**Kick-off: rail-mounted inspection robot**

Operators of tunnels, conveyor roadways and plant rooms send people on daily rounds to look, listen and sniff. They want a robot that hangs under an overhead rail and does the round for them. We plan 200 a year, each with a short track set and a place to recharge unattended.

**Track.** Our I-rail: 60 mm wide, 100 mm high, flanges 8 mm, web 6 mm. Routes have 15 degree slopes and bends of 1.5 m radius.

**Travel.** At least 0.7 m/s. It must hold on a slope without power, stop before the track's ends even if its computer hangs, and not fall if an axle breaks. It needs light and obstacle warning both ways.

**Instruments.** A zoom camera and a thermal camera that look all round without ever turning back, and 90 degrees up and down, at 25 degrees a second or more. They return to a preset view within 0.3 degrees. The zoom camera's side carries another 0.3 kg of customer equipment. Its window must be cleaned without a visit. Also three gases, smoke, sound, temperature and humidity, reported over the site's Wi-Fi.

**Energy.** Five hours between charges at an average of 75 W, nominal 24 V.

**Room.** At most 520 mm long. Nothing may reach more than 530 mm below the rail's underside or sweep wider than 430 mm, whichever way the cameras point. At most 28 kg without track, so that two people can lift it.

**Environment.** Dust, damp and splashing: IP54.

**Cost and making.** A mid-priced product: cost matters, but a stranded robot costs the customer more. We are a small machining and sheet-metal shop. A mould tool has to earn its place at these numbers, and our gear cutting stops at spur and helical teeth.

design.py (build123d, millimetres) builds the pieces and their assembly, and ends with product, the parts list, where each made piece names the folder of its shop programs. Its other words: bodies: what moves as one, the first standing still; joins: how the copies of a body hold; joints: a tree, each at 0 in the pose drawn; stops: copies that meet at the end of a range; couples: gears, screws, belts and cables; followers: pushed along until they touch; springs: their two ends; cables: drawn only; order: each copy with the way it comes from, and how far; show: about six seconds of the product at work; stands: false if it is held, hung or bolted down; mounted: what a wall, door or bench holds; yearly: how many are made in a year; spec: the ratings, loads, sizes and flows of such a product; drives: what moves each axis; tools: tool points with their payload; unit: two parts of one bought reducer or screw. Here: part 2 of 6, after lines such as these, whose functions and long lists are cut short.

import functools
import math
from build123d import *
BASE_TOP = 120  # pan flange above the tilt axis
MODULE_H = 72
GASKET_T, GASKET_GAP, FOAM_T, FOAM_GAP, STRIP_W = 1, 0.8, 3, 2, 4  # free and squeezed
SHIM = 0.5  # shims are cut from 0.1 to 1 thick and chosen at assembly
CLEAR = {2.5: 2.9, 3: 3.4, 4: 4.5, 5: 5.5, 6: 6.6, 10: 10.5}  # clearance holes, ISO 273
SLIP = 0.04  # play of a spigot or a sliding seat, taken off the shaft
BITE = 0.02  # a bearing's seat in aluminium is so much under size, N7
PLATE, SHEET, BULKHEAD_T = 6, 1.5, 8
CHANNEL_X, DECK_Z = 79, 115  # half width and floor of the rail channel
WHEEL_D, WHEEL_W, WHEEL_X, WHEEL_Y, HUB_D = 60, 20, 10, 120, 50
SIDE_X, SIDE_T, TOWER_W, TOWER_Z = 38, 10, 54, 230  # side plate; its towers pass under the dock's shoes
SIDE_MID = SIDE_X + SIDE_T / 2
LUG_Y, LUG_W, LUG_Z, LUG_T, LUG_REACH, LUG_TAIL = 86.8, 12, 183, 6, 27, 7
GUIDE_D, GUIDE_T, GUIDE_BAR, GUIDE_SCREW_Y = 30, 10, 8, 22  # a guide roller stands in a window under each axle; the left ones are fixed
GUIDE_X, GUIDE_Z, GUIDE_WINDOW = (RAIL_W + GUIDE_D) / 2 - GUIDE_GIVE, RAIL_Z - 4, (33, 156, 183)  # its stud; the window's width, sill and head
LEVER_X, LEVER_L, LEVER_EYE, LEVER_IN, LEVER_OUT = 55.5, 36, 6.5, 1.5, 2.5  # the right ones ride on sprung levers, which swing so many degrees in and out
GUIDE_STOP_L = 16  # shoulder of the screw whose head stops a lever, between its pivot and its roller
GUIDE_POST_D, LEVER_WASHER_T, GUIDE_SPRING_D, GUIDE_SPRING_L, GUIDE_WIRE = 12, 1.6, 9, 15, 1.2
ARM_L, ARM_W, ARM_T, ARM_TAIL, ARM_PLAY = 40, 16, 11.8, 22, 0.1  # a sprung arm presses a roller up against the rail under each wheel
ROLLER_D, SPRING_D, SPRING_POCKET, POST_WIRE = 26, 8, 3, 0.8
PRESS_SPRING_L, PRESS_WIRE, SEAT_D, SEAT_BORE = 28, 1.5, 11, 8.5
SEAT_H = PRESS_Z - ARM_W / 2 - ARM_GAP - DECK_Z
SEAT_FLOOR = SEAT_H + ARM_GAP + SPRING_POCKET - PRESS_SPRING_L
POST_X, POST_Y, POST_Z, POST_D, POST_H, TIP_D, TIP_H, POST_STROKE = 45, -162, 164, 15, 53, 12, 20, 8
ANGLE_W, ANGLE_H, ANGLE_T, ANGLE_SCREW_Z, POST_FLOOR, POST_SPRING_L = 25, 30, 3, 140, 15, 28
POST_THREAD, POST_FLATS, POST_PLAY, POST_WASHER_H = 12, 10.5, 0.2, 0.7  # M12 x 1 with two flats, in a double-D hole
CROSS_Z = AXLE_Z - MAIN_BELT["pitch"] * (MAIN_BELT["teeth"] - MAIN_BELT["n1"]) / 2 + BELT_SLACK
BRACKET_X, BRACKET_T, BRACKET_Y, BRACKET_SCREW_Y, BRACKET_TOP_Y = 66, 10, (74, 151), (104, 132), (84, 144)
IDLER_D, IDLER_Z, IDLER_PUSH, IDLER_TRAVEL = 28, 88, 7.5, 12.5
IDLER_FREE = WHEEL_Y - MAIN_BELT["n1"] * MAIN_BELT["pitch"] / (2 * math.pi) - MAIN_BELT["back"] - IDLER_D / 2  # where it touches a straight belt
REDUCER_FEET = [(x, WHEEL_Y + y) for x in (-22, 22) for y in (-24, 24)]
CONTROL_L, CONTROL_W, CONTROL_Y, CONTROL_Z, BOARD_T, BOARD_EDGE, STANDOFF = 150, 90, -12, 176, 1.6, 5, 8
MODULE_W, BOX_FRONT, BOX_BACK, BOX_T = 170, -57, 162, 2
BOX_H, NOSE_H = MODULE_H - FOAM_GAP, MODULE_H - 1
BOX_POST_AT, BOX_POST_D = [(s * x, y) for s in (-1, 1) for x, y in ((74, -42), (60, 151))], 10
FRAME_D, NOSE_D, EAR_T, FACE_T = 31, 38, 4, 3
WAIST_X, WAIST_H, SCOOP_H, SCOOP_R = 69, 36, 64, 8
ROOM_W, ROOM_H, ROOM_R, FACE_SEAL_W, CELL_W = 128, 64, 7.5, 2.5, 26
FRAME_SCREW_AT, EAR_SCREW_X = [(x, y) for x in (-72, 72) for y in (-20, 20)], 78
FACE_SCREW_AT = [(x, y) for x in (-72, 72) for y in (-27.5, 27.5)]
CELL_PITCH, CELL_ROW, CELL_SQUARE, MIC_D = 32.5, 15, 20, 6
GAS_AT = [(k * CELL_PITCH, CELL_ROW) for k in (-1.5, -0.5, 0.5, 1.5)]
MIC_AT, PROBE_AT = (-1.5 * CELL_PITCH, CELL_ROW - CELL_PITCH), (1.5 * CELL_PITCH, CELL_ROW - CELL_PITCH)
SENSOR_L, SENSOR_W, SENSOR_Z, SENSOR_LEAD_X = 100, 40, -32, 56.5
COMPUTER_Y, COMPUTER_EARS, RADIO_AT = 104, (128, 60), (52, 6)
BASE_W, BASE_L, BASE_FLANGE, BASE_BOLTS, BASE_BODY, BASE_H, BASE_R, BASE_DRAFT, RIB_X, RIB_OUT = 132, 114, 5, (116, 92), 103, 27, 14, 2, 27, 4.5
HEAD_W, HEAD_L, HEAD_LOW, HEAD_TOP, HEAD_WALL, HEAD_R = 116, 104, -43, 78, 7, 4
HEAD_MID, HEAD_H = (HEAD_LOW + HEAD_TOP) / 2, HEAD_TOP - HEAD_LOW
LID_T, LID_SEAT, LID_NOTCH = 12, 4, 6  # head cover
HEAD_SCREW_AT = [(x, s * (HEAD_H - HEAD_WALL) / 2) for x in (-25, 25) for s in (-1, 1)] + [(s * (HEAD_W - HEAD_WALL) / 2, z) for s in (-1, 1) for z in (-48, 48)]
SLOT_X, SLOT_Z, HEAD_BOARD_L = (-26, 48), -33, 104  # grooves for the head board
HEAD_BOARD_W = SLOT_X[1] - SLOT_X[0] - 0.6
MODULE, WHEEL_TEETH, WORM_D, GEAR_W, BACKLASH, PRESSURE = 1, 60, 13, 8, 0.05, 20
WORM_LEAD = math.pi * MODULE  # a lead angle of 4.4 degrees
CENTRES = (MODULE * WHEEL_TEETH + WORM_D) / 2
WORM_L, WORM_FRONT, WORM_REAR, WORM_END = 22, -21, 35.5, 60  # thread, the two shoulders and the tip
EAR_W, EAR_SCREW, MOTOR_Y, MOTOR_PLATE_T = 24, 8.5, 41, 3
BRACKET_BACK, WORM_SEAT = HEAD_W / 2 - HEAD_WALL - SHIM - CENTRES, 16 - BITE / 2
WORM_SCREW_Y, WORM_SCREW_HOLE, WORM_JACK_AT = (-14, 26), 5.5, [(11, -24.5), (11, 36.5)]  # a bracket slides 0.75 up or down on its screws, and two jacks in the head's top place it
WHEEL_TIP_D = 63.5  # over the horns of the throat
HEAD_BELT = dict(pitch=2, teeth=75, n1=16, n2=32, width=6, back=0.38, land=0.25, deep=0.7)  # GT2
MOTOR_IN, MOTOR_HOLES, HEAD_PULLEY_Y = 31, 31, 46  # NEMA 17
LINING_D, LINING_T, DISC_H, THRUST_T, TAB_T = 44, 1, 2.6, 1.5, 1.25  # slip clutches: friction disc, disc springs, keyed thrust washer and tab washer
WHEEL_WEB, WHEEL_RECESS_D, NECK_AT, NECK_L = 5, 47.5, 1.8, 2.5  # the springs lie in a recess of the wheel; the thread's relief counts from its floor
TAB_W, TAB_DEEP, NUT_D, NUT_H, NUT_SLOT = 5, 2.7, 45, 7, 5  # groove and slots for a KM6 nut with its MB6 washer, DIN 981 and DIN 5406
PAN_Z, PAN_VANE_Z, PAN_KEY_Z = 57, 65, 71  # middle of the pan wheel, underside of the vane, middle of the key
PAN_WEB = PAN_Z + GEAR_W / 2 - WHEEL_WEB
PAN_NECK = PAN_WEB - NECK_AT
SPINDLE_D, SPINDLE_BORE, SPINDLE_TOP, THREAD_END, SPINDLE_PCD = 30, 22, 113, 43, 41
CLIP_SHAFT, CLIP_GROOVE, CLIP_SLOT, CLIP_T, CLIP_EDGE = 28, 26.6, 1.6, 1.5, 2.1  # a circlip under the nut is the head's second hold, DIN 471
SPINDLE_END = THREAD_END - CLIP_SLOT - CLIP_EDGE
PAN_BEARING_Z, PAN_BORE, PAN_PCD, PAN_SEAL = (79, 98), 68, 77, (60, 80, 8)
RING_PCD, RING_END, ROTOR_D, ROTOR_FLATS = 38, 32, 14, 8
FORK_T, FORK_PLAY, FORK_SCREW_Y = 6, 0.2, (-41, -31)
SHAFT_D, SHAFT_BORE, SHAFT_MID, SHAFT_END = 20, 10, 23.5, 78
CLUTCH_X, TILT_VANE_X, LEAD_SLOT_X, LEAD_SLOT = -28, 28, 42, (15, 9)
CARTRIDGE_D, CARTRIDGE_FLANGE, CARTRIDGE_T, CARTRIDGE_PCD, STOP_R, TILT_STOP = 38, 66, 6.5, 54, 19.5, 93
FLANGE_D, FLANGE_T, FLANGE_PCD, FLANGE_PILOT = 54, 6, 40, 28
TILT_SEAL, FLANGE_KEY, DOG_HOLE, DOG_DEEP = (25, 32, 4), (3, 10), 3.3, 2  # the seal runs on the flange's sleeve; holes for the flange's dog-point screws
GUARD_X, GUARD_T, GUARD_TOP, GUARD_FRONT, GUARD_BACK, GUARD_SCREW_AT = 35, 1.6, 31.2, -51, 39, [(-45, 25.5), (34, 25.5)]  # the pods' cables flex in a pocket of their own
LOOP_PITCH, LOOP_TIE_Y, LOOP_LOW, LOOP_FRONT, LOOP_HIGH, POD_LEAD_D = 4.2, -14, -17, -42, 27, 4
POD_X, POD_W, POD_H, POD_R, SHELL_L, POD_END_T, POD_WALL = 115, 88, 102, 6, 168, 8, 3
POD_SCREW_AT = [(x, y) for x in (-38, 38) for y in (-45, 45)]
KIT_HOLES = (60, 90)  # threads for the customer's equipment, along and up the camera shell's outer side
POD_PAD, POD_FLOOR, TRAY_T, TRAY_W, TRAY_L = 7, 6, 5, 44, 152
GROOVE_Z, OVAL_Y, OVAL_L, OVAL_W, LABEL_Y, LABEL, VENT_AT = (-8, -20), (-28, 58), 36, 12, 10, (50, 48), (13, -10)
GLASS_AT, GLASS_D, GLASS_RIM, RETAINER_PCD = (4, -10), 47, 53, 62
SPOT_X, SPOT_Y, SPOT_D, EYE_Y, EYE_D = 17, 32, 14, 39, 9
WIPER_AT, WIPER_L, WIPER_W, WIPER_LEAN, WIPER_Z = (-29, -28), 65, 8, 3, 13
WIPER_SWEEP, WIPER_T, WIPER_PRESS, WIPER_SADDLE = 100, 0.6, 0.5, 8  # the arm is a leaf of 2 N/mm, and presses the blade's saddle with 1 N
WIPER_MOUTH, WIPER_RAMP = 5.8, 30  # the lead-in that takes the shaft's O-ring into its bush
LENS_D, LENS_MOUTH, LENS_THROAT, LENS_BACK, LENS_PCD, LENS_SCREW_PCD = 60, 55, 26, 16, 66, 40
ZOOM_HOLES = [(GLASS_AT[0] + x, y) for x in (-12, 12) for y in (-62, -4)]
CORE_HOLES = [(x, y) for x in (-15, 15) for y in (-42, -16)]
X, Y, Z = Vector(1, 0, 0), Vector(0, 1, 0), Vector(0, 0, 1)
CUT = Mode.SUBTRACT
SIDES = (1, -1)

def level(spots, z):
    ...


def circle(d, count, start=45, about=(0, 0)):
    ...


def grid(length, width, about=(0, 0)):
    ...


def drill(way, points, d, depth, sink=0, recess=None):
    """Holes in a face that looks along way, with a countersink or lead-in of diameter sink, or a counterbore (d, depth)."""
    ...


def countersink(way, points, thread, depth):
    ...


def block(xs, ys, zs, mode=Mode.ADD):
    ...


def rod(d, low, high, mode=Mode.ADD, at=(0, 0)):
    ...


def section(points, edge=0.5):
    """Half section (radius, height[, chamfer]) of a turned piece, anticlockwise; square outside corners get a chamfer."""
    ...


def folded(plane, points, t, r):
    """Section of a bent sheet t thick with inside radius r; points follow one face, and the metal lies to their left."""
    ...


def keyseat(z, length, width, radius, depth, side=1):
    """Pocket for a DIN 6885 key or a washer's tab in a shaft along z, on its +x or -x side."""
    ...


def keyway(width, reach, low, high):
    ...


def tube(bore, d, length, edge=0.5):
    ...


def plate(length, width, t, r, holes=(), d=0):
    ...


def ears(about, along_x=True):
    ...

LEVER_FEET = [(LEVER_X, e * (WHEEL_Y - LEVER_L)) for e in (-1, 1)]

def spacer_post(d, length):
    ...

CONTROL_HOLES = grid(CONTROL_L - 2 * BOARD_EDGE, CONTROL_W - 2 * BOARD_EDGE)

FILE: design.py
def make_shaft_bracket():
    """Carries the cross shaft, a belt idler and the deck."""
    low, high = PLATE, DECK_Z - PLATE
    with BuildPart() as bracket:
        with BuildSketch(Plane.XY.offset(-BRACKET_T / 2)):
            Polygon((BRACKET_Y[0] + 20, low), (BRACKET_Y[1], low), (BRACKET_Y[1], high), (BRACKET_Y[0], high), (BRACKET_Y[0], IDLER_Z - 12), (BRACKET_Y[0] + 20, CROSS_Z), align=None)
            with Locations((IDLER_FREE + IDLER_TRAVEL / 2, IDLER_Z)):
                SlotCenterToCenter(IDLER_TRAVEL, CLEAR[6] + 0.4, mode=CUT)
        extrude(amount=BRACKET_T)
        drill(Z, [(WHEEL_Y, CROSS_Z, BRACKET_T / 2)], 28 - BITE, BRACKET_T, sink=28.6)  # for an F6001
        drill(Y, [(y, high, 0) for y in BRACKET_TOP_Y], 5, 14)  # M5
        drill(-Y, [(y, low, 0) for y in BRACKET_SCREW_Y], 5, 14)  # M5
        drill(-X, [(BRACKET_Y[0], IDLER_Z, 0)], 4, IDLER_FREE - BRACKET_Y[0])  # M4, for the screw that tightens the belt
    return bracket.part


REDUCER_HOLES = [(x, y - WHEEL_Y) for x, y in REDUCER_FEET]


def make_reducer_shim():
    """Brings the reducer's bore into line with the cross shaft's bearings.."""
    return plate(58, 62, SHIM, 3, REDUCER_HOLES, CLEAR[6])


def make_guide_block():
    """Its tongue carries a fixed guide roller in the side plate's window."""
    tongue, bar, tip = GUIDE_WINDOW[0] / 2 - 0.5, TOWER_W / 2 - 0.5, 0.5 - SIDE_T
    half = [(tip, -tongue), (0, -tongue), (0, -bar), (GUIDE_BAR, -bar)]
    with BuildPart() as guide:
        with BuildSketch() as outline:
            Polygon(*half, *[(x, -y) for x, y in half[::-1]], align=None)
            fillet(outline.vertices().group_by(Axis.X)[0], 3)
        extrude(amount=-GUIDE_T)
        drill(Z, [(GUIDE_X - SIDE_X - SIDE_T, 0, 0)], 6, GUIDE_T)  # M6
        drill(X, [(GUIDE_BAR, s * GUIDE_SCREW_Y, -GUIDE_T / 2) for s in SIDES], CLEAR[4], GUIDE_BAR)
    return guide.part


LEVER_SPRING_Y, LEVER_BACK = LEVER_L + GUIDE_SCREW_Y, SIDE_X + SIDE_T + 10 - LEVER_X  # the spring's seat, from the pivot
LEVER_STOP_Y, LEVER_STOP_X = LEVER_L - GUIDE_SCREW_Y, SIDE_X + SIDE_T + GUIDE_STOP_L - LEVER_X  # the stop screw's head, from the pivot


def make_guide_lever():
    """Presses a guide roller on the flange's edge with 60 N. Its nose meets the side plate 0.9 further in."""
    face, roller, end = SIDE_X + SIDE_T - LEVER_X, GUIDE_X - LEVER_X, WHEEL_Y + TOWER_W / 2 - LEVER_FEET[1][1]
    nose = (face + end * math.sin(math.radians(LEVER_IN))) / math.cos(math.radians(LEVER_IN))
    back = [((LEVER_STOP_X - y * math.sin(math.radians(LEVER_OUT))) / math.cos(math.radians(LEVER_OUT)), y) for y in (-LEVER_EYE, LEVER_L)]
    with BuildPart() as lever:
        with BuildSketch() as outline:
            Polygon((-LEVER_EYE, -LEVER_EYE), *back, (LEVER_BACK, LEVER_SPRING_Y - 8), (LEVER_BACK, end), (nose, end), (nose, LEVER_L + 12),
                    (roller - 5.6, LEVER_L + 4), (roller - 5.6, LEVER_L - 4), (nose, LEVER_L - 12), align=None)
            fillet(outline.vertices().group_by(Axis.X)[0], 3)
        extrude(amount=GUIDE_T / 2, both=True)
        drill(Z, [(0, 0, GUIDE_T / 2)], 6, GUIDE_T, sink=6.6)  # H7
        drill(Z, [(roller, LEVER_L, GUIDE_T / 2)], 6, GUIDE_T)  # M6
        drill(X, [(LEVER_BACK, LEVER_SPRING_Y, 0)], CLEAR[6], LEVER_BACK - nose)
        drill(X, [(LEVER_STOP_X, LEVER_STOP_Y, 0)], CLEAR[6], GUIDE_STOP_L)
    return lever.part


def make_guide_post():
    return spacer_post(GUIDE_POST_D, GUIDE_Z - GUIDE_T - LEVER_WASHER_T - DECK_Z)


def make_guide_spring():
    return tube(GUIDE_SPRING_D - 2 * GUIDE_WIRE, GUIDE_SPRING_D, GUIDE_SPRING_L, 0)


def make_roller_arm():
    length = ARM_TAIL + ARM_L + ARM_W / 2
    with BuildPart() as arm:
        with BuildSketch():
            with Locations((length / 2 - ARM_TAIL, 0)):
                RectangleRounded(length, ARM_W, 2)
        extrude(amount=ARM_T / 2, both=True)
        drill(Z, [(0, 0, ARM_T / 2)], 6, ARM_T, sink=6.6)  # H7
        drill(Z, [(ARM_L, 0, ARM_T / 2)], 6, ARM_T)  # M6
        drill(Y, [(ARM_L, ARM_W / 2, 0)], SEAT_BORE, SPRING_POCKET)
    return arm.part


def make_pressure_spring():
    return tube(SPRING_D - 2 * PRESS_WIRE, SPRING_D, PRESS_SPRING_L, 0)


def make_spring_seat():
    """A cup that guides the pressure spring."""
    with BuildPart() as seat:
        revolve(section([(0, 0), (SEAT_D / 2, 0), (SEAT_D / 2, SEAT_H), (SEAT_BORE / 2, SEAT_H), (SEAT_BORE / 2, SEAT_FLOOR), (0, SEAT_FLOOR)], 0.3), Axis.Z)
        drill(-Z, [(0, 0, 0)], 4, 8.5)  # M4
    return seat.part


def make_catch_lug():
    with BuildPart() as lug:
        with BuildSketch():
            with Locations(((LUG_TAIL - LUG_REACH) / 2, 0)):
                RectangleRounded(LUG_REACH + LUG_TAIL, LUG_W, 2)
        extrude(amount=LUG_T)
        drill(Z, [(0, 0, LUG_T)], CLEAR[5], LUG_T)
    return lug.part


POST_HOLE_AT = [(s * POST_X, -POST_Y - WHEEL_Y - TOWER_W / 2) for s in SIDES]


def post_hole():
    with BuildSketch() as hole:
        Circle((POST_THREAD + POST_PLAY) / 2)
        Rectangle(POST_FLATS + POST_PLAY, 2 * POST_THREAD, mode=Mode.INTERSECT)
    return hole.sketch


def make_post_bracket():
    """A length of 25 x 30 x 3 angle; the origin lies on its outer corner."""
    with BuildPart() as angle:
        with BuildSketch(Plane.YZ):
            Polygon((0, 0), (ANGLE_W, 0), (ANGLE_W, ANGLE_T), (ANGLE_T, ANGLE_T), (ANGLE_T, ANGLE_H), (0, ANGLE_H), align=None)
        extrude(amount=POST_X + 10, both=True)
        with BuildSketch():
            with Locations(*POST_HOLE_AT):
                add(post_hole())
        extrude(amount=ANGLE_T, mode=CUT)
        countersink(Y, [(s * SIDE_MID, ANGLE_T, POST_Z - ANGLE_SCREW_Z) for s in SIDES], 4, ANGLE_T)
    return angle.part


POST_STUB, POST_RIBS, ROD_L, ROD_IN = 11, (20, 27, 34, 41, 48), 70, 8
PLUNGER_Z = POST_FLOOR + POST_SPRING_L


def make_post_sleeve():
    """Its flats keep it from turning. The nut runs free, and gets 0.6 N m on a wave washer: 250 N, which is 4 MPa in the acetal."""
    r, stop = POST_D / 2, PLUNGER_Z - POST_STROKE
    ribs = [p for z in POST_RIBS for p in ((r, z - 1, 0), (r - 0.5, z - 1), (r - 0.5, z + 1), (r, z + 1, 0))]
    with BuildPart() as sleeve:
        revolve(section([(2.25, -POST_STUB, 0), (POST_THREAD / 2, -POST_STUB, 0.7), (POST_THREAD / 2, 0), (r, 0), *ribs, (r, POST_H), (TIP_D / 2, POST_H),
                         (TIP_D / 2, stop), (4.5, stop, 0), (4.5, POST_FLOOR), (2.25, POST_FLOOR, 0)]), Axis.Z)
        for s in SIDES:
            block((s * POST_FLATS / 2, s * r), (-r, r), (-POST_STUB, 0), CUT)
    return sleeve.part


def make_post_plunger():
    length = POST_H + TIP_H - PLUNGER_Z
    with BuildPart() as plunger:
        revolve(section([(0, 0), (TIP_D / 2 - 0.05, 0), (TIP_D / 2 - 0.05, length, 1), (0, length)]), Axis.Z)
        drill(-Z, [(0, 0, 0)], 4, 11)  # M4
    return plunger.part


def make_post_spring():
    return tube(SPRING_D - 2 * POST_WIRE, SPRING_D, POST_SPRING_L, 0)


# ---------------------------------------------------------------- sensor module
BASE_BOLT_AT = grid(*BASE_BOLTS)
SENSOR_HOLES = grid(SENSOR_L - 2 * BOARD_EDGE, SENSOR_W - 2 * BOARD_EDGE)
SENSOR_AT, SENSOR_LEAD_AT = (0, SENSOR_Z + MODULE_H / 2), (-SENSOR_LEAD_X, SENSOR_Z + MODULE_H / 2)
SENSOR_FEET = [(x, SENSOR_AT[1] + y) for x, y in SENSOR_HOLES]
EAR_SCREW_AT = [(s * EAR_SCREW_X, 0) for s in SIDES]
COMPUTER_FEET = grid(*COMPUTER_EARS, (0, COMPUTER_Y))
RING_HOLE_D = 50


def make_box_tray():
    """Floor and sides of the box, the floor's underside on z = 0."""
    half = MODULE_W / 2
    with BuildPart() as tray:
        outside = [(-half, BOX_H), (-half, 0), (half, 0), (half, BOX_H)]
        extrude(folded(Plane.XZ.offset(-(BOX_FRONT + BOX_BACK) / 2), outside, BOX_T, BOX_T), amount=(BOX_BACK - BOX_FRONT) / 2, both=True)
        drill(Z, level(BASE_BOLT_AT, BOX_T), CLEAR[6], BOX_T)
        drill(Z, level(BOX_POST_AT, BOX_T), CLEAR[5], BOX_T)
        drill(Z, [(0, 0, BOX_T)], RING_HOLE_D, BOX_T)
    return tray.part


def make_box_back():
    """End wall, welded into the tray all round; y counts from the module's middle height, and z = 0 is its outside."""
    half, low = MODULE_W / 2 - BOX_T - 0.1, BOX_T - MODULE_H / 2
    with BuildPart() as wall:
        with BuildSketch() as outline:
            Polygon((-half, low), (half, low), (half, BOX_H - MODULE_H / 2), (-half, BOX_H - MODULE_H / 2), align=None)
            fillet(outline.vertices().group_by(Axis.Y)[0], BOX_T)
        extrude(amount=-BOX_T)
    return wall.part


def make_box_front():
    with BuildPart() as wall:
        add(make_box_back())
        drill(Z, level(SENSOR_FEET, 0), 4.2, BOX_T)
        drill(Z, level([SENSOR_LEAD_AT], 0), 10, BOX_T)
        drill(Z, level(FRAME_SCREW_AT, 0), CLEAR[4], BOX_T)
    return wall.part


def make_box_gasket():
    with BuildPart() as gasket:
        with BuildSketch():
            with Locations((0, (BOX_FRONT + BOX_BACK) / 2)):
                RectangleRounded(MODULE_W, BOX_BACK - BOX_FRONT, 0.5)
                RectangleRounded(MODULE_W - 10, BOX_BACK - BOX_FRONT - 10, 3, mode=CUT)
        extrude(amount=-FOAM_T)
    return gasket.part


def make_carrier_plate():
    inset = 2 * BOX_T + 0.5
    with BuildPart() as carrier:
        with BuildSketch():
            with Locations((0, (BOX_FRONT + BOX_BACK) / 2)):
                RectangleRounded(MODULE_W - 2 * inset, BOX_BACK - BOX_FRONT - 2 * inset, 4)
            Circle(RING_HOLE_D / 2, mode=CUT)
        extrude(amount=PLATE)
        drill(Z, level(BASE_BOLT_AT, PLATE), 6, PLATE)  # M6
        drill(Z, level(BOX_POST_AT, PLATE), CLEAR[5], PLATE)
        drill(Z, level(COMPUTER_FEET + ears(RADIO_AT, False), PLATE), 4, PLATE)  # M4
    return carrier.part


def make_box_post():
    return spacer_post(BOX_POST_D, MODULE_H - BOX_T - PLATE)


def waisted():
    """Outline of the module's nose, scooped at both sides."""
    half = MODULE_W / 2
    scoop = [(half, -NOSE_H / 2), (half, -SCOOP_H / 2), (WAIST_X, -WAIST_H / 2), (WAIST_X, WAIST_H / 2), (half, SCOOP_H / 2), (half, NOSE_H / 2)]
    with BuildSketch() as outline:
        Polygon(*scoop, *[(-x, -y) for x, y in scoop], align=None)
        fillet([v for v in outline.vertices() if abs(abs(v.X) - WAIST_X) < 0.1], SCOOP_R)
        fillet([v for v in outline.vertices() if abs(abs(v.Y) - NOSE_H / 2) < 0.1], 1.5)
    return outline.sketch


def room(more=0):
    with BuildSketch() as opening:
        RectangleRounded(ROOM_W + 2 * more, ROOM_H + 2 * more, ROOM_R + more)
    return opening.sketch


def make_sensor_frame():
    with BuildPart() as ring:
        add(plate(MODULE_W, NOSE_H, FRAME_D, 1.5))
        extrude(room(), amount=FRAME_D, mode=CUT)
        drill(Z, level(EAR_SCREW_AT, FRAME_D), 4, 11)  # M4
        drill(-Z, level(FRAME_SCREW_AT, 0), 4, 11)  # M4
    return ring.part


def make_frame_gasket():
    with BuildPart() as gasket:
        add(plate(MODULE_W, NOSE_H, GASKET_T, 1.5, EAR_SCREW_AT, CLEAR[4]))
        extrude(room(), amount=GASKET_T, mode=CUT)
    return gasket.part


def make_sensor_housing():
    with BuildPart() as housing:
        add(plate(MODULE_W, NOSE_H, EAR_T, 1.5))
        extrude(waisted(), amount=NOSE_D)
        extrude(room(), amount=NOSE_D, mode=CUT)
        extrude(Pos(0, 0, NOSE_D) * room(FACE_SEAL_W), amount=-FOAM_GAP, mode=CUT)  # rebate for the face's foam
        drill(Z, level(EAR_SCREW_AT, EAR_T), CLEAR[4], EAR_T)
        drill(Z, level(FACE_SCREW_AT, NOSE_D), 2.5, 8.5)  # M2.5
    return housing.part


CELLS_AT = [*GAS_AT, MIC_AT, PROBE_AT]
CELL_SCREW_AT = [p for cell in CELLS_AT for p in grid(CELL_SQUARE, CELL_SQUARE, cell)]


def make_sensor_face():
    with BuildPart() as face:
        extrude(waisted(), amount=FACE_T)
        drill(Z, level(FACE_SCREW_AT + CELL_SCREW_AT, FACE_T), CLEAR[2.5], FACE_T)
        drill(Z, level(GAS_AT, FACE_T), 7, FACE_T)
        drill(Z, level([MIC_AT], FACE_T), MIC_D + 0.2, FACE_T)
        drill(Z, level([PROBE_AT], FACE_T), 12.2, FACE_T)
    return face.part


def make_sensor_gasket():
    """The face seats on metal and squeezes this foam by a third."""
    with BuildPart() as gasket:
        extrude(room(FACE_SEAL_W), amount=FOAM_T)
        extrude(room(), amount=FOAM_T, mode=CUT)
    return gasket.part


def make_cell_gasket():
    with BuildPart() as gasket:
        add(plate(CELL_W, CELL_W, GASKET_T, 4, grid(CELL_SQUARE, CELL_SQUARE), CLEAR[2.5]))
        drill(Z, [(0, 0, GASKET_T)], 14, GASKET_T)
    return gasket.part


def make_sensor_board():
    return plate(SENSOR_L, SENSOR_W, BOARD_T, 2, SENSOR_HOLES, 3.2)


def make_control_board():
    return plate(CONTROL_L, CONTROL_W, BOARD_T, 2, CONTROL_HOLES, 3.2)


def make_head_board():
    return plate(HEAD_BOARD_W, HEAD_BOARD_L, BOARD_T, 2)


# ---------------------------------------------------------------- pan axis
BASE_ROOF = BASE_TOP - SPINDLE_TOP


@functools.cache
def base_casting():
    """The pan base as cast; z = 0 is the face that is bolted to the box."""
    high = BASE_H - BASE_FLANGE
    with BuildPart() as base:
        with BuildSketch():
            RectangleRounded(BASE_W, BASE_L, 8)
        extrude(amount=-BASE_FLANGE, taper=1.2)
        with BuildSketch(Plane.XY.offset(-BASE_FLANGE)):
            RectangleRounded(BASE_BODY, BASE_BODY, BASE_R)
        extrude(amount=-high, taper=BASE_DRAFT)
        fillet(base.edges().group_by(Axis.Z)[0], 3)
        fillet([e for e in base.edges().filter_by_position(Axis.Z, -BASE_FLANGE - 0.01, -BASE_FLANGE + 0.01) if max(abs(e.center().X), abs(e.center().Y)) < BASE_BODY / 2 + 0.1], 2)
        for turn in range(4):  # gussets: two on each side, and a broad one in the middle of front and back
            for x, root, down in [(-RIB_X, 7, 0.85), (RIB_X, 7, 0.85)] + [(0, 18, 0.8)] * (turn % 2 == 0):
                for z, wide, far in ((-BASE_FLANGE, root, RIB_OUT), (-BASE_FLANGE - down * high, 3.5, -1.5)):
                    with BuildSketch(Plane.XY.offset(z).rotated((0, 0, 90 * turn))):
                        with Locations((x, BASE_BODY / 2 + far)):
                            RectangleRounded(wide, 8 + far, 1.5, align=(Align.CENTER, Align.MAX))
                loft(ruled=True)
    return base.part


def make_pan_base():
    with BuildPart() as base:
        add(base_casting())
        drill(-Z, [(0, 0, -BASE_H)], 66, BASE_H - BASE_ROOF, recess=PAN_SEAL[1:])
        drill(-Z, [(0, 0, -BASE_H)], PAN_SEAL[1], 1, sink=PAN_SEAL[1] + 1)
        drill(Z, [(0, 0, 0)], SPINDLE_D, BASE_ROOF)  # H7
        drill(Z, level(BASE_BOLT_AT, 0), CLEAR[6], BASE_FLANGE)
        countersink(Z, level(circle(SPINDLE_PCD, 4), 0), 4, BASE_ROOF)
        drill(Z, level(circle(RING_PCD, 2, 0), 0), 3, BASE_ROOF)  # M3
    return base.part


PAN_TAB_GROOVE = (PAN_WEB - 9, 24)  # middle and length; it runs out at the spindle's end


def make_pan_spindle():
    r, bore, top, slip = SPINDLE_D / 2 - 0.005, SPINDLE_BORE / 2, SPINDLE_TOP, (SPINDLE_D - SLIP) / 2
    seat, first = PAN_BEARING_Z[1] + 9, PAN_BEARING_Z[0] - 1
    with BuildPart() as spindle:
        revolve(section([(bore, SPINDLE_END), (CLIP_SHAFT / 2, SPINDLE_END), (CLIP_SHAFT / 2, THREAD_END - CLIP_SLOT, 0), (CLIP_GROOVE / 2, THREAD_END - CLIP_SLOT), (CLIP_GROOVE / 2, THREAD_END),
                         (SPINDLE_D / 2, THREAD_END, 1), (SPINDLE_D / 2, PAN_NECK - NECK_L, 0), (13.9, PAN_NECK - NECK_L), (13.9, PAN_NECK), (slip, PAN_NECK, 0.3),
                         (slip, first - 1), (r, first), (r, seat), (17.5, seat, 0), (17.5, seat + 1), (25, seat + 1), (25, top), (r - SLIP / 2, top), (r - SLIP / 2, top + 4), (bore, top + 4)]), Axis.Z)
        drill(Z, level(circle(SPINDLE_PCD, 4), top), 4, top - seat - 1)  # M4
        keyseat(PAN_KEY_Z, 8, 3, SPINDLE_D / 2, 1.8)
        keyseat(*PAN_TAB_GROOVE, TAB_W, SPINDLE_D / 2, TAB_DEEP)
    return spindle.part


def make_pan_hub():  # seats for two 7906 back to back
    low, top, seat, pilot = HEAD_TOP - 3, PAN_BEARING_Z[1] + 9, (47 - BITE) / 2, (PAN_BORE - SLIP) / 2
    with BuildPart() as hub:
        revolve(section([(seat, low), (pilot, low), (pilot, HEAD_TOP), (43, HEAD_TOP), (43, HEAD_TOP + 6), (PAN_SEAL[0] / 2, HEAD_TOP + 6), (PAN_SEAL[0] / 2, top, 1.5), (seat, top),
                         (seat, PAN_BEARING_Z[1]), (21, PAN_BEARING_Z[1]), (21, PAN_BEARING_Z[0] + 9), (seat, PAN_BEARING_Z[0] + 9)]), Axis.Z)
        drill(Z, level(circle(PAN_PCD, 4), HEAD_TOP + 6), CLEAR[4], 6)
    return hub.part


def vane(inner, outer):
    """Half a turn of it darkens a slotted switch."""
    with BuildSketch() as outline:
        Circle(outer)
        Rectangle(3 * outer, 2 * outer, align=(Align.CENTER, Align.MIN), mode=CUT)
        Circle(inner)
        fillet([v for v in outline.vertices() if abs(abs(v.X) - inner) < 0.01], 5.3)
    return outline.sketch


def make_pan_vane():
    """Keyed to the spindle: it is the pan clutch's pressure plate too, and passes the springs' load on to the bearings.."""
    low, top = PAN_Z + GEAR_W / 2 + LINING_T, PAN_BEARING_Z[0]
    with BuildSketch(Plane.XY.offset(PAN_VANE_Z)) as blade:
        add(vane(23, 31))
        Circle(19, mode=CUT)
    with BuildPart() as flag:
        revolve(section([(SPINDLE_D / 2, low), (LINING_D / 2, low), (LINING_D / 2, PAN_VANE_Z, 0), (20, PAN_VANE_Z), (20, top - 2), (17.5, top - 2), (17.5, top), (SPINDLE_D / 2, top)]), Axis.Z)
        extrude(blade.sketch, amount=1)
        keyway(3, SPINDLE_D / 2 + 1.4, low, top)
    return flag.part


def tooth_gap(z):
    """The gap, about +x, that the worm's thread rolls out in the plane z of its wheel."""
    pitch, slant, lead = MODULE * WHEEL_TEETH / 2, math.tan(math.radians(PRESSURE)), WORM_LEAD / math.tau

    def flank(side, down):
        x = math.sqrt((WORM_D / 2 + 1.5 * MODULE) ** 2 - z**2) - down * MODULE
        r = math.hypot(x, z)
        y = side * ((WORM_LEAD / 2 + BACKLASH) / 2 - (r - WORM_D / 2) * slant) + lead * math.atan2(z, x)
        touch = (x - WORM_D / 2) / (side * slant * x / r + lead * z / r**2)
        return Vector(CENTRES - x, touch).rotate(Axis.Z, math.degrees((y - touch) / pitch))

    left, right = ([flank(side, down) for down in (0, 1.25, 2.5)] for side in SIDES)
    with BuildSketch(Plane.XY.offset(z)) as gap:
        with BuildLine():
            ThreePointArc(*left)
            Line(left[-1], right[-1])
            ThreePointArc(*right[::-1])
            Line(right[0], left[0])
        make_face()
    return gap.sketch


def make_worm_wheel():
    """Throated, so that the worm bears on a line across each tooth: about 120 MPa at 3 N m. A tooth is centred on +x.."""
    gap = loft([tooth_gap(k * (GEAR_W + 0.2) / 4) for k in range(-2, 3)])
    with BuildPart() as wheel:
        Cylinder(WHEEL_TIP_D / 2, GEAR_W)
        Torus(CENTRES, WORM_D / 2 - MODULE, mode=CUT)
        with PolarLocations(0, WHEEL_TEETH, 180 / WHEEL_TEETH):
            add(gap, mode=CUT)
        drill(Z, [(0, 0, GEAR_W / 2)], SPINDLE_D, GEAR_W, sink=SPINDLE_D + 1)  # H7
        drill(-Z, [(0, 0, -GEAR_W / 2)], WHEEL_RECESS_D, GEAR_W - WHEEL_WEB)
    return wheel.part


WORM_TIP, WORM_ROOT = WORM_D / 2 + MODULE, WORM_D / 2 - 1.25 * MODULE
WORM_GAP = WORM_LEAD / 2 + BACKLASH - 2.5 * MODULE * math.tan(math.radians(PRESSURE))  # width of the groove's floor


def make_worm():
    """Right-hand single-start worm on its shaft."""
    turns, flare = math.ceil(WORM_L / 2 / WORM_LEAD) + 1, (WORM_TIP + 0.2 - WORM_ROOT) * math.tan(math.radians(PRESSURE))
    with BuildSketch(Plane.XZ) as gap:
        Polygon((WORM_ROOT, -WORM_GAP / 2), (WORM_TIP + 0.2, -WORM_GAP / 2 - flare), (WORM_TIP + 0.2, WORM_GAP / 2 + flare), (WORM_ROOT, WORM_GAP / 2), align=None)
    groove = sweep(gap.sketch, Helix(WORM_LEAD, WORM_LEAD, WORM_D / 2), is_frenet=True)
    with BuildPart() as worm:
        revolve(section([(0, WORM_FRONT - 5), (4, WORM_FRONT - 5), (4, WORM_FRONT), (5, WORM_FRONT, 0.3), (5, -WORM_L / 2), (WORM_TIP, -WORM_L / 2, 1.5), (WORM_TIP, WORM_L / 2, 1.5), (5, WORM_L / 2),
                         (5, WORM_REAR, 0.3), (4, WORM_REAR), (4, WORM_END), (0, WORM_END)]).rotate(Axis.Z, 100), Axis.Z)
        for k in range(-turns, turns):
            add(Pos(0, 0, k * WORM_LEAD) * groove, mode=CUT)
        block((3.5, 5), (-4, 4), (HEAD_PULLEY_Y, WORM_END), CUT)  # flat for the pulley's set screw
    return worm.part


def belt_centres(pitch, teeth, n1, n2, slack=0, **_):
    spare, step = pitch * (teeth - (n1 + n2) / 2), (n2 - n1) * pitch / (2 * math.pi)
    return (spare + math.sqrt(spare**2 - 8 * step**2)) / 4 - slack


MOTOR_AT = (-MOTOR_IN, -math.sqrt(belt_centres(**HEAD_BELT) ** 2 - MOTOR_IN**2))  # from the worm
BELT_WAY = math.degrees(math.atan2(-MOTOR_AT[1], -MOTOR_AT[0]))
PLATE_SCREW_AT = [(-EAR_SCREW, EAR_SCREW), (EAR_SCREW, -EAR_SCREW)]


def make_worm_bracket():
    """The worm lies along y."""
    front, half = WORM_FRONT - 7, EAR_W / 2
    with BuildPart() as bracket:
        with BuildSketch(Plane.XY.offset(-half)) as outline:
            Polygon((-half, front), (BRACKET_BACK, front), (BRACKET_BACK, MOTOR_Y), (-half, MOTOR_Y), (-half, WORM_REAR - 3), (8.5, WORM_REAR - 3), (8.5, WORM_FRONT), (-half, WORM_FRONT), align=None)
            fillet(outline.vertices().group_by(Axis.X)[1], 4.2)
        extrude(amount=EAR_W)
        drill(Y, [(0, MOTOR_Y, 0)], WORM_SEAT, MOTOR_Y - WORM_FRONT + 5, sink=16.6)  # for two 688
        drill(-Y, [(0, front, 0)], 12, 3)
        drill(Y, [(x, MOTOR_Y, z) for x, z in PLATE_SCREW_AT], 3, 6.5)  # M3
        drill(X, [(BRACKET_BACK, y, 0) for y in WORM_SCREW_Y], 4, 6)  # M4
    return bracket.part


def make_mesh_shim():
    """Behind a worm bracket. On pan it sets the mesh, and the jacks centre the worm in the throat."""
    return plate(EAR_W - 2, 2 * (WORM_SCREW_Y[1] + 5), SHIM, 2, [(0, y) for y in WORM_SCREW_Y], CLEAR[4])


def make_worm_shim():
    """Between the rear bearing's outer ring and the motor plate."""
    return tube(13, 15.8, SHIM, 0)

def make_motor_plate():
    """Its slots let the stepper slide to tighten the belt.."""
    with BuildPart() as carrier:
        with BuildSketch() as outline:
            (x, y), half = MOTOR_AT, 21
            Polygon((EAR_W / 2 + 1, EAR_W / 2 + 1), (-EAR_W / 2 - 1, EAR_W / 2 + 1), (x - half, y + half), (x - half, y - half), (x + half, y - half), (EAR_W / 2 + 1, -EAR_W / 2 - 1), align=None)
            fillet(outline.vertices(), 3)
            Circle(6.5, mode=CUT)
            with Locations(MOTOR_AT):
                SlotCenterToCenter(2, 22.4, rotation=BELT_WAY, mode=CUT)
            with Locations(*grid(MOTOR_HOLES, MOTOR_HOLES, MOTOR_AT)):
                SlotCenterToCenter(2, CLEAR[3], rotation=BELT_WAY, mode=CUT)
            with Locations(*PLATE_SCREW_AT):
                Circle(CLEAR[3] / 2, mode=CUT)
        extrude(amount=-MOTOR_PLATE_T)
    return carrier.part


# ---------------------------------------------------------------- head housing and tilt axis
def head_profile():
    """Section of the extruded housing, about its middle, with two grooved ribs for the board."""
    floor, slot = HEAD_WALL - HEAD_H / 2, SLOT_Z - HEAD_MID
    with BuildSketch() as profile:
        RectangleRounded(HEAD_W, HEAD_H, HEAD_R)
        RectangleRounded(HEAD_W - 2 * HEAD_WALL, HEAD_H - 2 * HEAD_WALL, 1, mode=CUT)
        for x, s in zip(SLOT_X, SIDES):
            with Locations((x - s, floor - 1)):
                RectangleRounded(6, slot - floor + 5.5, 0.8, align=(Align.CENTER, Align.MIN))
            with Locations((x + s * 2, slot)):
                Rectangle(4, BOARD_T + 0.3, align=(Align.CENTER, Align.MIN), mode=CUT)
    return profile.sketch


PAN_SWITCH_AT = [(s * 5, PAN_VANE_Z + 0.5) for s in SIDES]
FORK_SCREW_AT = [(y, RING_END + FORK_T / 2) for y in FORK_SCREW_Y]


def make_head_housing():
    half = HEAD_W / 2
    with BuildPart() as housing:
        extrude(Plane.XZ * Pos(0, HEAD_MID) * head_profile(), amount=HEAD_L / 2, both=True)
        drill(Z, [(0, 0, HEAD_TOP)], PAN_BORE, HEAD_WALL, sink=PAN_BORE + 1)  # H7
        drill(Z, level(circle(PAN_PCD, 4), HEAD_TOP), 4, HEAD_WALL)  # M4
        for s, z in zip(SIDES, (PAN_Z, CENTRES)):
            drill(Y * s, [(x, s * HEAD_L / 2, HEAD_MID + y) for x, y in HEAD_SCREW_AT], 3, 10)  # M3
            drill(X * s, [(s * half, 0, 0)], CARTRIDGE_D, HEAD_WALL, sink=CARTRIDGE_D + 1)  # H7
            drill(X * s, [(s * half, *p) for p in circle(CARTRIDGE_PCD, 4)], 4, HEAD_WALL)  # M4
            drill(X * s, [(s * half, s * y, z) for y in WORM_SCREW_Y], WORM_SCREW_HOLE, HEAD_WALL)
            drill(Z, [(s * (CENTRES + x), s * y, HEAD_TOP) for x, y in WORM_JACK_AT], 4, HEAD_WALL)  # M4
        countersink(-X, [(-half, *p) for p in PAN_SWITCH_AT], 3, HEAD_WALL)
        countersink(X, [(half, *p) for p in FORK_SCREW_AT + GUARD_SCREW_AT], 3, HEAD_WALL)
    return housing.part


def cover_room():
    """Inside of a head cover and of its gasket; the broad lower rim shuts the board in."""
    with BuildSketch() as opening:
        with Locations((0, 3)):
            RectangleRounded(HEAD_W - 2 * HEAD_WALL, HEAD_H - 2 * HEAD_WALL - 6, 4.5)
        with Locations(*HEAD_SCREW_AT):
            Circle(LID_NOTCH / 2 + 1.5, mode=CUT)
        offset(amount=-4.2)
        offset(amount=4.2)
    return opening.sketch


def make_head_cover():
    with BuildPart() as cover:
        add(plate(HEAD_W, HEAD_H, LID_T, HEAD_R))
        fillet(cover.edges().group_by(Axis.Z)[-1], 2)
        extrude(cover_room(), amount=LID_T - 3, mode=CUT)
        with BuildSketch(Plane.XY.offset(LID_SEAT)):  # notches for the screw heads, open to the rim
            for x, y in HEAD_SCREW_AT:
                way = (0, math.copysign(4, y)) if abs(x) < HEAD_W / 3 else (math.copysign(4, x), 0)
                SlotCenterPoint((x + way[0], y + way[1]), (x, y), LID_NOTCH)
        extrude(amount=LID_T, mode=CUT)
        drill(Z, level(HEAD_SCREW_AT, LID_SEAT), CLEAR[3], LID_SEAT)
    return cover.part


def make_head_gasket():
    with BuildPart() as gasket:
        add(plate(HEAD_W, HEAD_H, GASKET_T, HEAD_R, HEAD_SCREW_AT, CLEAR[3]))
        extrude(cover_room(), amount=GASKET_T, mode=CUT)
    return gasket.part


HEAD_IN = HEAD_W / 2 - HEAD_WALL
FLANGE_X = POD_X - POD_W / 2 - FLANGE_T
CLUTCH_KEY_X, FLANGE_KEY_X, DOG_X = -39, 71, FLANGE_X + FLANGE_T / 2


def make_rotor_fork():
    """Turns the slip ring's rotor by its flats and leaves it free every other way."""
    slot, jaw, deep, (front, back) = ROTOR_FLATS / 2 + FORK_PLAY, 9, 8, FORK_SCREW_Y
    with BuildPart() as fork:
        with BuildSketch() as outline:
            Polygon((HEAD_IN, front - 5), (HEAD_IN, back + 5), (HEAD_IN - 12, back + 5), (deep + 4, jaw), (-deep, jaw), (-deep, slot), (deep, slot), (deep, -slot), (-deep, -slot), (-deep, -jaw),
                    (deep, -jaw), (HEAD_IN - 14, front - 5), align=None)
            fillet(outline.vertices().filter_by_position(Axis.X, -deep, HEAD_IN - 1), 1)
        extrude(amount=FORK_T)
        drill(X, [(HEAD_IN, y, FORK_T / 2) for y in FORK_SCREW_Y], 3, 8)  # M3
    return fork.part


LOOP_HALF, LEDGE_TOP = (LOOP_PITCH + POD_LEAD_D) / 2, LOOP_LOW - POD_LEAD_D / 2  # half the width of the two cables, and the ledge that they are tied to


def make_cable_guard():
    """Its wall parts the pods' cables from the tilt vane and the tilt drive, its roof from the pan worm. Flat: x and y are the head's y and z.."""
    deep, low, middle = HEAD_IN - GUARD_X, LEDGE_TOP - 2, LEAD_SLOT_X - GUARD_X
    with BuildPart() as guard:
        with BuildSketch() as wall:  # its lower edge passes over the tilt switch, and leaves the plugs free
            Polygon((GUARD_FRONT, low), (-7, low), (-5, low + 1.2), (21, low + 1.2), (26, -10), (GUARD_BACK, -5), (GUARD_BACK, GUARD_TOP), (GUARD_FRONT, GUARD_TOP), align=None)
            fillet(wall.vertices().filter_by_position(Axis.Y, low, 0), 3)
            Circle(SHAFT_MID / 2 + 0.75, mode=CUT)
        extrude(amount=GUARD_T)
        block((GUARD_FRONT, GUARD_BACK), (GUARD_TOP - GUARD_T, GUARD_TOP), (0, deep - 0.2))
        for at in GUARD_SCREW_AT:
            rod(9, 0, deep, at=at)
        drill(Z, level(GUARD_SCREW_AT, deep), 4, 7)  # for heat-set inserts
        block((LOOP_TIE_Y - 5, LOOP_TIE_Y + 5), (low, LEDGE_TOP), (0, middle + LOOP_HALF - 0.1))
        block((LOOP_TIE_Y - 1.8, LOOP_TIE_Y + 1.8), (low, LEDGE_TOP), (GUARD_T, middle - LOOP_HALF + 0.1), CUT)
    return guard.part


def make_tilt_shaft():
    """Hollow."""
    r, bore, mid = SHAFT_D / 2 - 0.005, SHAFT_BORE / 2, SHAFT_MID / 2 - SLIP / 2
    with BuildPart() as shaft:
        revolve(section([(bore, -SHAFT_END), (r, -SHAFT_END), (r, CLUTCH_X), (mid, CLUTCH_X), (mid, HEAD_IN), (r, HEAD_IN), (r, SHAFT_END), (bore, SHAFT_END)]), Axis.Z)
        keyseat(CLUTCH_KEY_X, 16, 4, SHAFT_D / 2, 2.5)
        for s in SIDES:
            keyseat(s * FLANGE_KEY_X, *FLANGE_KEY[::-1], SHAFT_D / 2, 1.8)
            for way in (-X, Y * s):
                drill(way, [way * SHAFT_D / 2 + Z * s * DOG_X], DOG_HOLE, DOG_DEEP)
        keyseat(LEAD_SLOT_X, *LEAD_SLOT, SHAFT_MID / 2, SHAFT_MID / 2)
    return shaft.part


CLUTCH_L = HEAD_IN + CLUTCH_X - SHIM
CLUTCH_WHEEL = CENTRES + CLUTCH_X - GEAR_W / 2  # the wheel's inner face, from the hub's end
CLUTCH_NECK = CLUTCH_WHEEL + WHEEL_WEB + NECK_AT
CLUTCH_TAB_GROOVE = (CLUTCH_WHEEL + WHEEL_WEB + 7, 20)  # middle and length; it runs out at the hub's end


def make_clutch_hub():
    r, seat, face = (SPINDLE_D - SLIP) / 2, CLUTCH_NECK, CLUTCH_WHEEL - LINING_T
    with BuildPart() as hub:
        revolve(section([(SHAFT_D / 2, 0), (LINING_D / 2, 0), (LINING_D / 2, face), (r, face), (r, seat, 0.3), (13.9, seat), (13.9, seat + NECK_L), (SPINDLE_D / 2, seat + NECK_L, 0),
                         (SPINDLE_D / 2, CLUTCH_L, 1), (SHAFT_D / 2, CLUTCH_L, 0.3)]), Axis.Z)
        keyway(4, 11.8, 0, CLUTCH_L)
        keyseat(*CLUTCH_TAB_GROOVE, TAB_W, SPINDLE_D / 2, TAB_DEEP, -1)
    return hub.part


def make_friction_disc():
    return tube(SPINDLE_D + 0.4, LINING_D, LINING_T, 0)


def make_thrust_washer():
    """Its tab lies in the shaft's groove, so a slipping wheel turns neither the springs nor the nut.."""
    with BuildPart() as washer:
        with BuildSketch():
            Circle(WHEEL_RECESS_D / 2 - 0.4)
            Circle(SPINDLE_D / 2 + 0.15, mode=CUT)
            with Locations((SPINDLE_D / 2 - TAB_DEEP + 0.3, 0)):
                RectangleRounded(2 * TAB_DEEP, TAB_W - 0.4, 0.5, align=(Align.MIN, Align.CENTER))
        extrude(amount=THRUST_T)
    return washer.part


def make_tilt_shim():
    """Between clutch hub and bearing."""
    return tube(SHAFT_D + 0.2, SHAFT_MID, SHIM, 0)


def make_tilt_vane():
    with BuildPart() as flag:
        rod(34, 0, 6)
        extrude(Pos(0, 0, 5) * vane(17, 26), amount=1)
        drill(Z, [(0, 0, 6)], SHAFT_MID, 6, sink=SHAFT_MID + 0.6)  # H7
        drill(X, [(17, 0, 2.5)], 3, 7)  # M3
    return flag.part


def make_tilt_cartridge():  # seats for a 6804 and the lip seal
    pilot, seat, mouth, floor = (CARTRIDGE_D - SLIP) / 2, (32 - BITE) / 2, TILT_SEAL[1] / 2, CARTRIDGE_T - TILT_SEAL[2]
    with BuildPart() as cartridge:
        revolve(section([(seat, -HEAD_WALL), (pilot, -HEAD_WALL), (pilot, 0), (CARTRIDGE_FLANGE / 2, 0), (CARTRIDGE_FLANGE / 2, CARTRIDGE_T), (mouth, CARTRIDGE_T, 0.3), (mouth, floor),
                         (13.5, floor, 0), (13.5, 0, 0), (seat, 0)]), Axis.Z)
        countersink(Z, level(circle(CARTRIDGE_PCD, 4), CARTRIDGE_T), 4, CARTRIDGE_T)
        with BuildSketch(Plane.XY.offset(CARTRIDGE_T)):  # the stop pin's track
            sweep_angle = TILT_STOP - math.degrees(0.5 / STOP_R)
            SlotArc(CenterArc((0, 0), STOP_R, -sweep_angle, 2 * sweep_angle), 4)
        extrude(amount=-3, mode=CUT)
    return cartridge.part


def make_pod_flange():
    """Its sleeve passes through the lip seal and butts on the bearing's inner ring, so bore and keyway open behind the seal.."""
    pilot, sleeve, start, end = (FLANGE_PILOT - SLIP) / 2, TILT_SEAL[0] / 2, HEAD_W / 2 - FLANGE_X, SHAFT_END - FLANGE_X
    with BuildPart() as flange:
        revolve(section([(SHAFT_D / 2, start, 0.3), (sleeve, start, 0.7), (sleeve, 0), (FLANGE_D / 2, 0), (FLANGE_D / 2, FLANGE_T), (pilot, FLANGE_T), (pilot, end), (SHAFT_D / 2, end)]), Axis.Z)
        keyway(FLANGE_KEY[0], SHAFT_D / 2 + 1.4, start, end)
        countersink(-Z, level(circle(FLANGE_PCD, 4), 0), 4, FLANGE_T)
        drill(Z, [(STOP_R, 0, FLANGE_T)], 3, FLANGE_T)  # H7
        for way in (-X, Y):
            drill(way, [way * FLANGE_D / 2 + Z * FLANGE_T / 2], 4, FLANGE_D / 2 - SHAFT_D / 2 + 1)  # M4
    return flange.part


# ---------------------------------------------------------------- pods
def pod_room():
    with BuildSketch() as opening:
        RectangleRounded(POD_W - 2 * POD_WALL, POD_H - 2 * POD_WALL, 3)
        with Locations(*[(math.copysign(POD_W / 2, x), math.copysign(POD_H / 2, y)) for x, y in POD_SCREW_AT]):  # screw ports
            RectangleRounded(20, 20, 4, mode=CUT)
    return opening.sketch


def pod_profile(side):
    """Section of the extruded shell; side is the way to the head, where a pad takes the flange."""
    with BuildSketch() as profile:
        RectangleRounded(POD_W, POD_H, POD_R)
        add(pod_room(), mode=CUT)
        with Locations((side * (POD_W - POD_PAD - 1) / 2, 0)):
            RectangleRounded(POD_PAD - 1, 50, 1.5)
        with Locations((0, -(POD_H - POD_FLOOR - 1) / 2)):
            RectangleRounded(TRAY_W, POD_FLOOR - 1, 1.5)
        with Locations(*[(side * POD_W / 2, z) for z in GROOVE_Z]):
            RectangleRounded(3, 4, 1, mode=CUT)
    return profile.sketch


def pod_shell(side):
    with BuildPart() as shell:
        extrude(Plane.XZ * pod_profile(side), amount=SHELL_L / 2, both=True)
        for s in SIDES:
            drill(Y * s, [(x, s * SHELL_L / 2, z) for x, z in POD_SCREW_AT], 3, 9)  # M3
        drill(X * side, [(side * POD_W / 2, 0, 0)], FLANGE_PILOT, POD_PAD)  # H7
        drill(X * side, [(side * POD_W / 2, *p) for p in circle(FLANGE_PCD, 4)], 4, POD_PAD)  # M4
        with BuildSketch(Plane.XY.offset(-POD_H / 2)):
            with Locations(*[(0, y) for y in OVAL_Y]):
                SlotOverall(OVAL_L, OVAL_W)
        extrude(amount=1, mode=CUT)
        countersink(-Z, [(0, y, 1 - POD_H / 2) for y in OVAL_Y], 4, POD_FLOOR)
        if side < 0:
            drill(X, [(POD_W / 2, *VENT_AT)], 8, POD_WALL)  # M8 x 0.75
        else:  # blind, in the screw ports
            drill(-X, [(-POD_W / 2, *p) for p in grid(*KIT_HOLES)], 4, 7)  # M4
    return shell.part


def make_camera_shell():
    return pod_shell(1)


def make_thermal_shell():
    return pod_shell(-1)


@functools.cache
def pod_end():
    with BuildPart() as end:
        add(plate(POD_W, POD_H, POD_END_T, POD_R))
        chamfer(end.edges().group_by(Axis.Z)[-1], 0.8)
        drill(Z, level(POD_SCREW_AT, POD_END_T), CLEAR[3], POD_END_T, recess=(6, 3.5))
    return end.part


SPOT_AT, EYE_AT = [(GLASS_AT[0] + s * SPOT_X, SPOT_Y) for s in SIDES], (GLASS_AT[0], EYE_Y)
RETAINER_AT = circle(RETAINER_PCD, 3, 30, GLASS_AT)


def make_camera_face():
    with BuildPart() as face:
        add(pod_end())
        drill(Z, level([GLASS_AT], POD_END_T), GLASS_D, POD_END_T, sink=GLASS_D + 2)
        drill(-Z, level([GLASS_AT], 0), GLASS_RIM, 5)
        drill(Z, level(SPOT_AT, POD_END_T), SPOT_D - 2, POD_END_T, recess=(SPOT_D, 2))
        drill(Z, level([EYE_AT], POD_END_T), EYE_D - 2, POD_END_T, recess=(EYE_D, 2))
        drill(-Z, level([WIPER_AT], 0), 8.2, POD_END_T, sink=10.8)  # the chamfer holds an O-ring
        drill(-Z, level(RETAINER_AT, 0), 2.5, 5.5)  # M2.5
    return face.part


def make_thermal_face():
    with BuildPart() as face:
        add(pod_end())
        drill(-Z, [(0, 0, 0)], LENS_D, POD_END_T, sink=LENS_D + 1)
        drill(-Z, level(circle(LENS_PCD, 4), 0), 2.5, 5.5)  # M2.5
    return face.part


def make_pod_lid():
    with BuildPart() as lid:
        add(pod_end())
        with BuildSketch():
            RectangleRounded(POD_W - 16, POD_H - 16, 10)
        extrude(amount=POD_END_T - 3, mode=CUT)
    return lid.part


def make_pod_gasket():
    with BuildPart() as gasket:
        add(plate(POD_W, POD_H, GASKET_T, POD_R, POD_SCREW_AT, CLEAR[3]))
        extrude(pod_room(), amount=GASKET_T, mode=CUT)
    return gasket.part


def make_camera_tray():
    with BuildPart() as tray:
        add(plate(TRAY_W, TRAY_L, TRAY_T, 3))
        drill(Z, [(0, y, TRAY_T) for y in OVAL_Y], 4, TRAY_T)  # M4
        countersink(-Z, level(ZOOM_HOLES + CORE_HOLES, 0), 3, TRAY_T)
    return tray.part


def make_name_plate():
    return plate(*LABEL, 0.5, 2)


def make_window_retainer():
    with BuildPart() as ring:
        with BuildSketch() as outline:
            Circle(29)
            with Locations(*circle(RETAINER_PCD, 3, 30)):
                Circle(3.3)
            fillet([v for v in outline.vertices() if abs(Vector(v).length - 29) < 0.01 and abs(v.Y) > 1], 1)
            with Locations(*circle(RETAINER_PCD, 3, 30)):
                Circle(CLEAR[2.5] / 2, mode=CUT)
            Circle(GLASS_D / 2, mode=CUT)
        extrude(amount=-SHEET)
    return ring.part


def make_lens_ring():
    r, front, seat = LENS_D / 2 - 0.05, POD_END_T + 1, 4.2 - LENS_BACK
    with BuildPart() as ring:
        revolve(section([(16.2, -LENS_BACK), (24, -LENS_BACK), (24, -3), (36, -3), (36, 0), (r, 0), (r, 3, 0), (r - 1.1, 3), (r - 1.1, 5), (r, 5, 0), (r, front), (LENS_MOUTH / 2, front),
                         (LENS_THROAT / 2, seat + 1.5), (LENS_THROAT / 2, seat, 0), (16.2, seat)]), Axis.Z)
        drill(Z, level(circle(LENS_PCD, 4), 0), CLEAR[2.5], 3)
        drill(-Z, level(circle(LENS_SCREW_PCD, 3, 90), -LENS_BACK), 2.5, 7)  # M2.5
    return ring.part


def make_lens_retainer():
    with BuildPart() as ring:
        with BuildSketch():
            Circle(24)
            Circle(LENS_THROAT / 2 + 1, mode=CUT)
            with Locations(*circle(LENS_SCREW_PCD, 3, 90)):
                Circle(CLEAR[2.5] / 2, mode=CUT)
        extrude(amount=-SHEET)
    return ring.part


def make_wiper_housing():
    """Bush for the wiper's shaft and socket for its motor; M8 x 0.75 nose."""
    lead_in = [(2.5, (WIPER_MOUTH / 2 - 2.5) / math.tan(math.radians(WIPER_RAMP)) - 2, 0), (WIPER_MOUTH / 2, -2, 0)]
    with BuildPart() as housing:
        revolve(section([(6, -22), (7.2, -22), (7.2, 0), (4, 0), (4, 5.5, 0), (3.4, 5.5), (3.4, 7.5), (4, 7.5, 0), (4, 11, 0.5), (2.5, 11, 0), *lead_in, (6, -2)], 0.3), Axis.Z)
    return housing.part


def make_wiper_shaft():
    r, flats = 2.5 - SLIP / 2, WIPER_Z + WIPER_T - 0.1
    with BuildPart() as shaft:
        revolve(section([(0, -11), (4.5, -11), (4.5, -2.1), (r, -2.1), (r, 1.8, 0), (1.7, 1.8), (1.7, 3.1), (r, 3.1, 0), (r, flats, 0), (1.5, flats), (1.5, flats + 1.3), (2, flats + 1.3, 0),
                         (2, flats + 4.4, 0.4), (0, flats + 4.4)], 0.3), Axis.Z)
        drill(-Z, [(0, 0, -11)], 3, 7.5)  # H7
        drill(X, [(4.5, 0, -7.5)], 2, 4)  # M2
        for s in SIDES:  # flats for the arm
            block((2 * s, 3 * s), (-3, 3), (WIPER_Z, flats), CUT)
    return shaft.part


def make_wiper_arm():
    with BuildPart() as arm:
        with BuildSketch():
            with Locations((0, WIPER_L / 2 - WIPER_W / 4)):
                SlotOverall(WIPER_L + WIPER_W / 2, WIPER_W, rotation=90)
            with BuildSketch(mode=CUT):
                Circle(2.55)
                Rectangle(4.1, 6, mode=Mode.INTERSECT)
        extrude(amount=WIPER_T)
    return arm.part
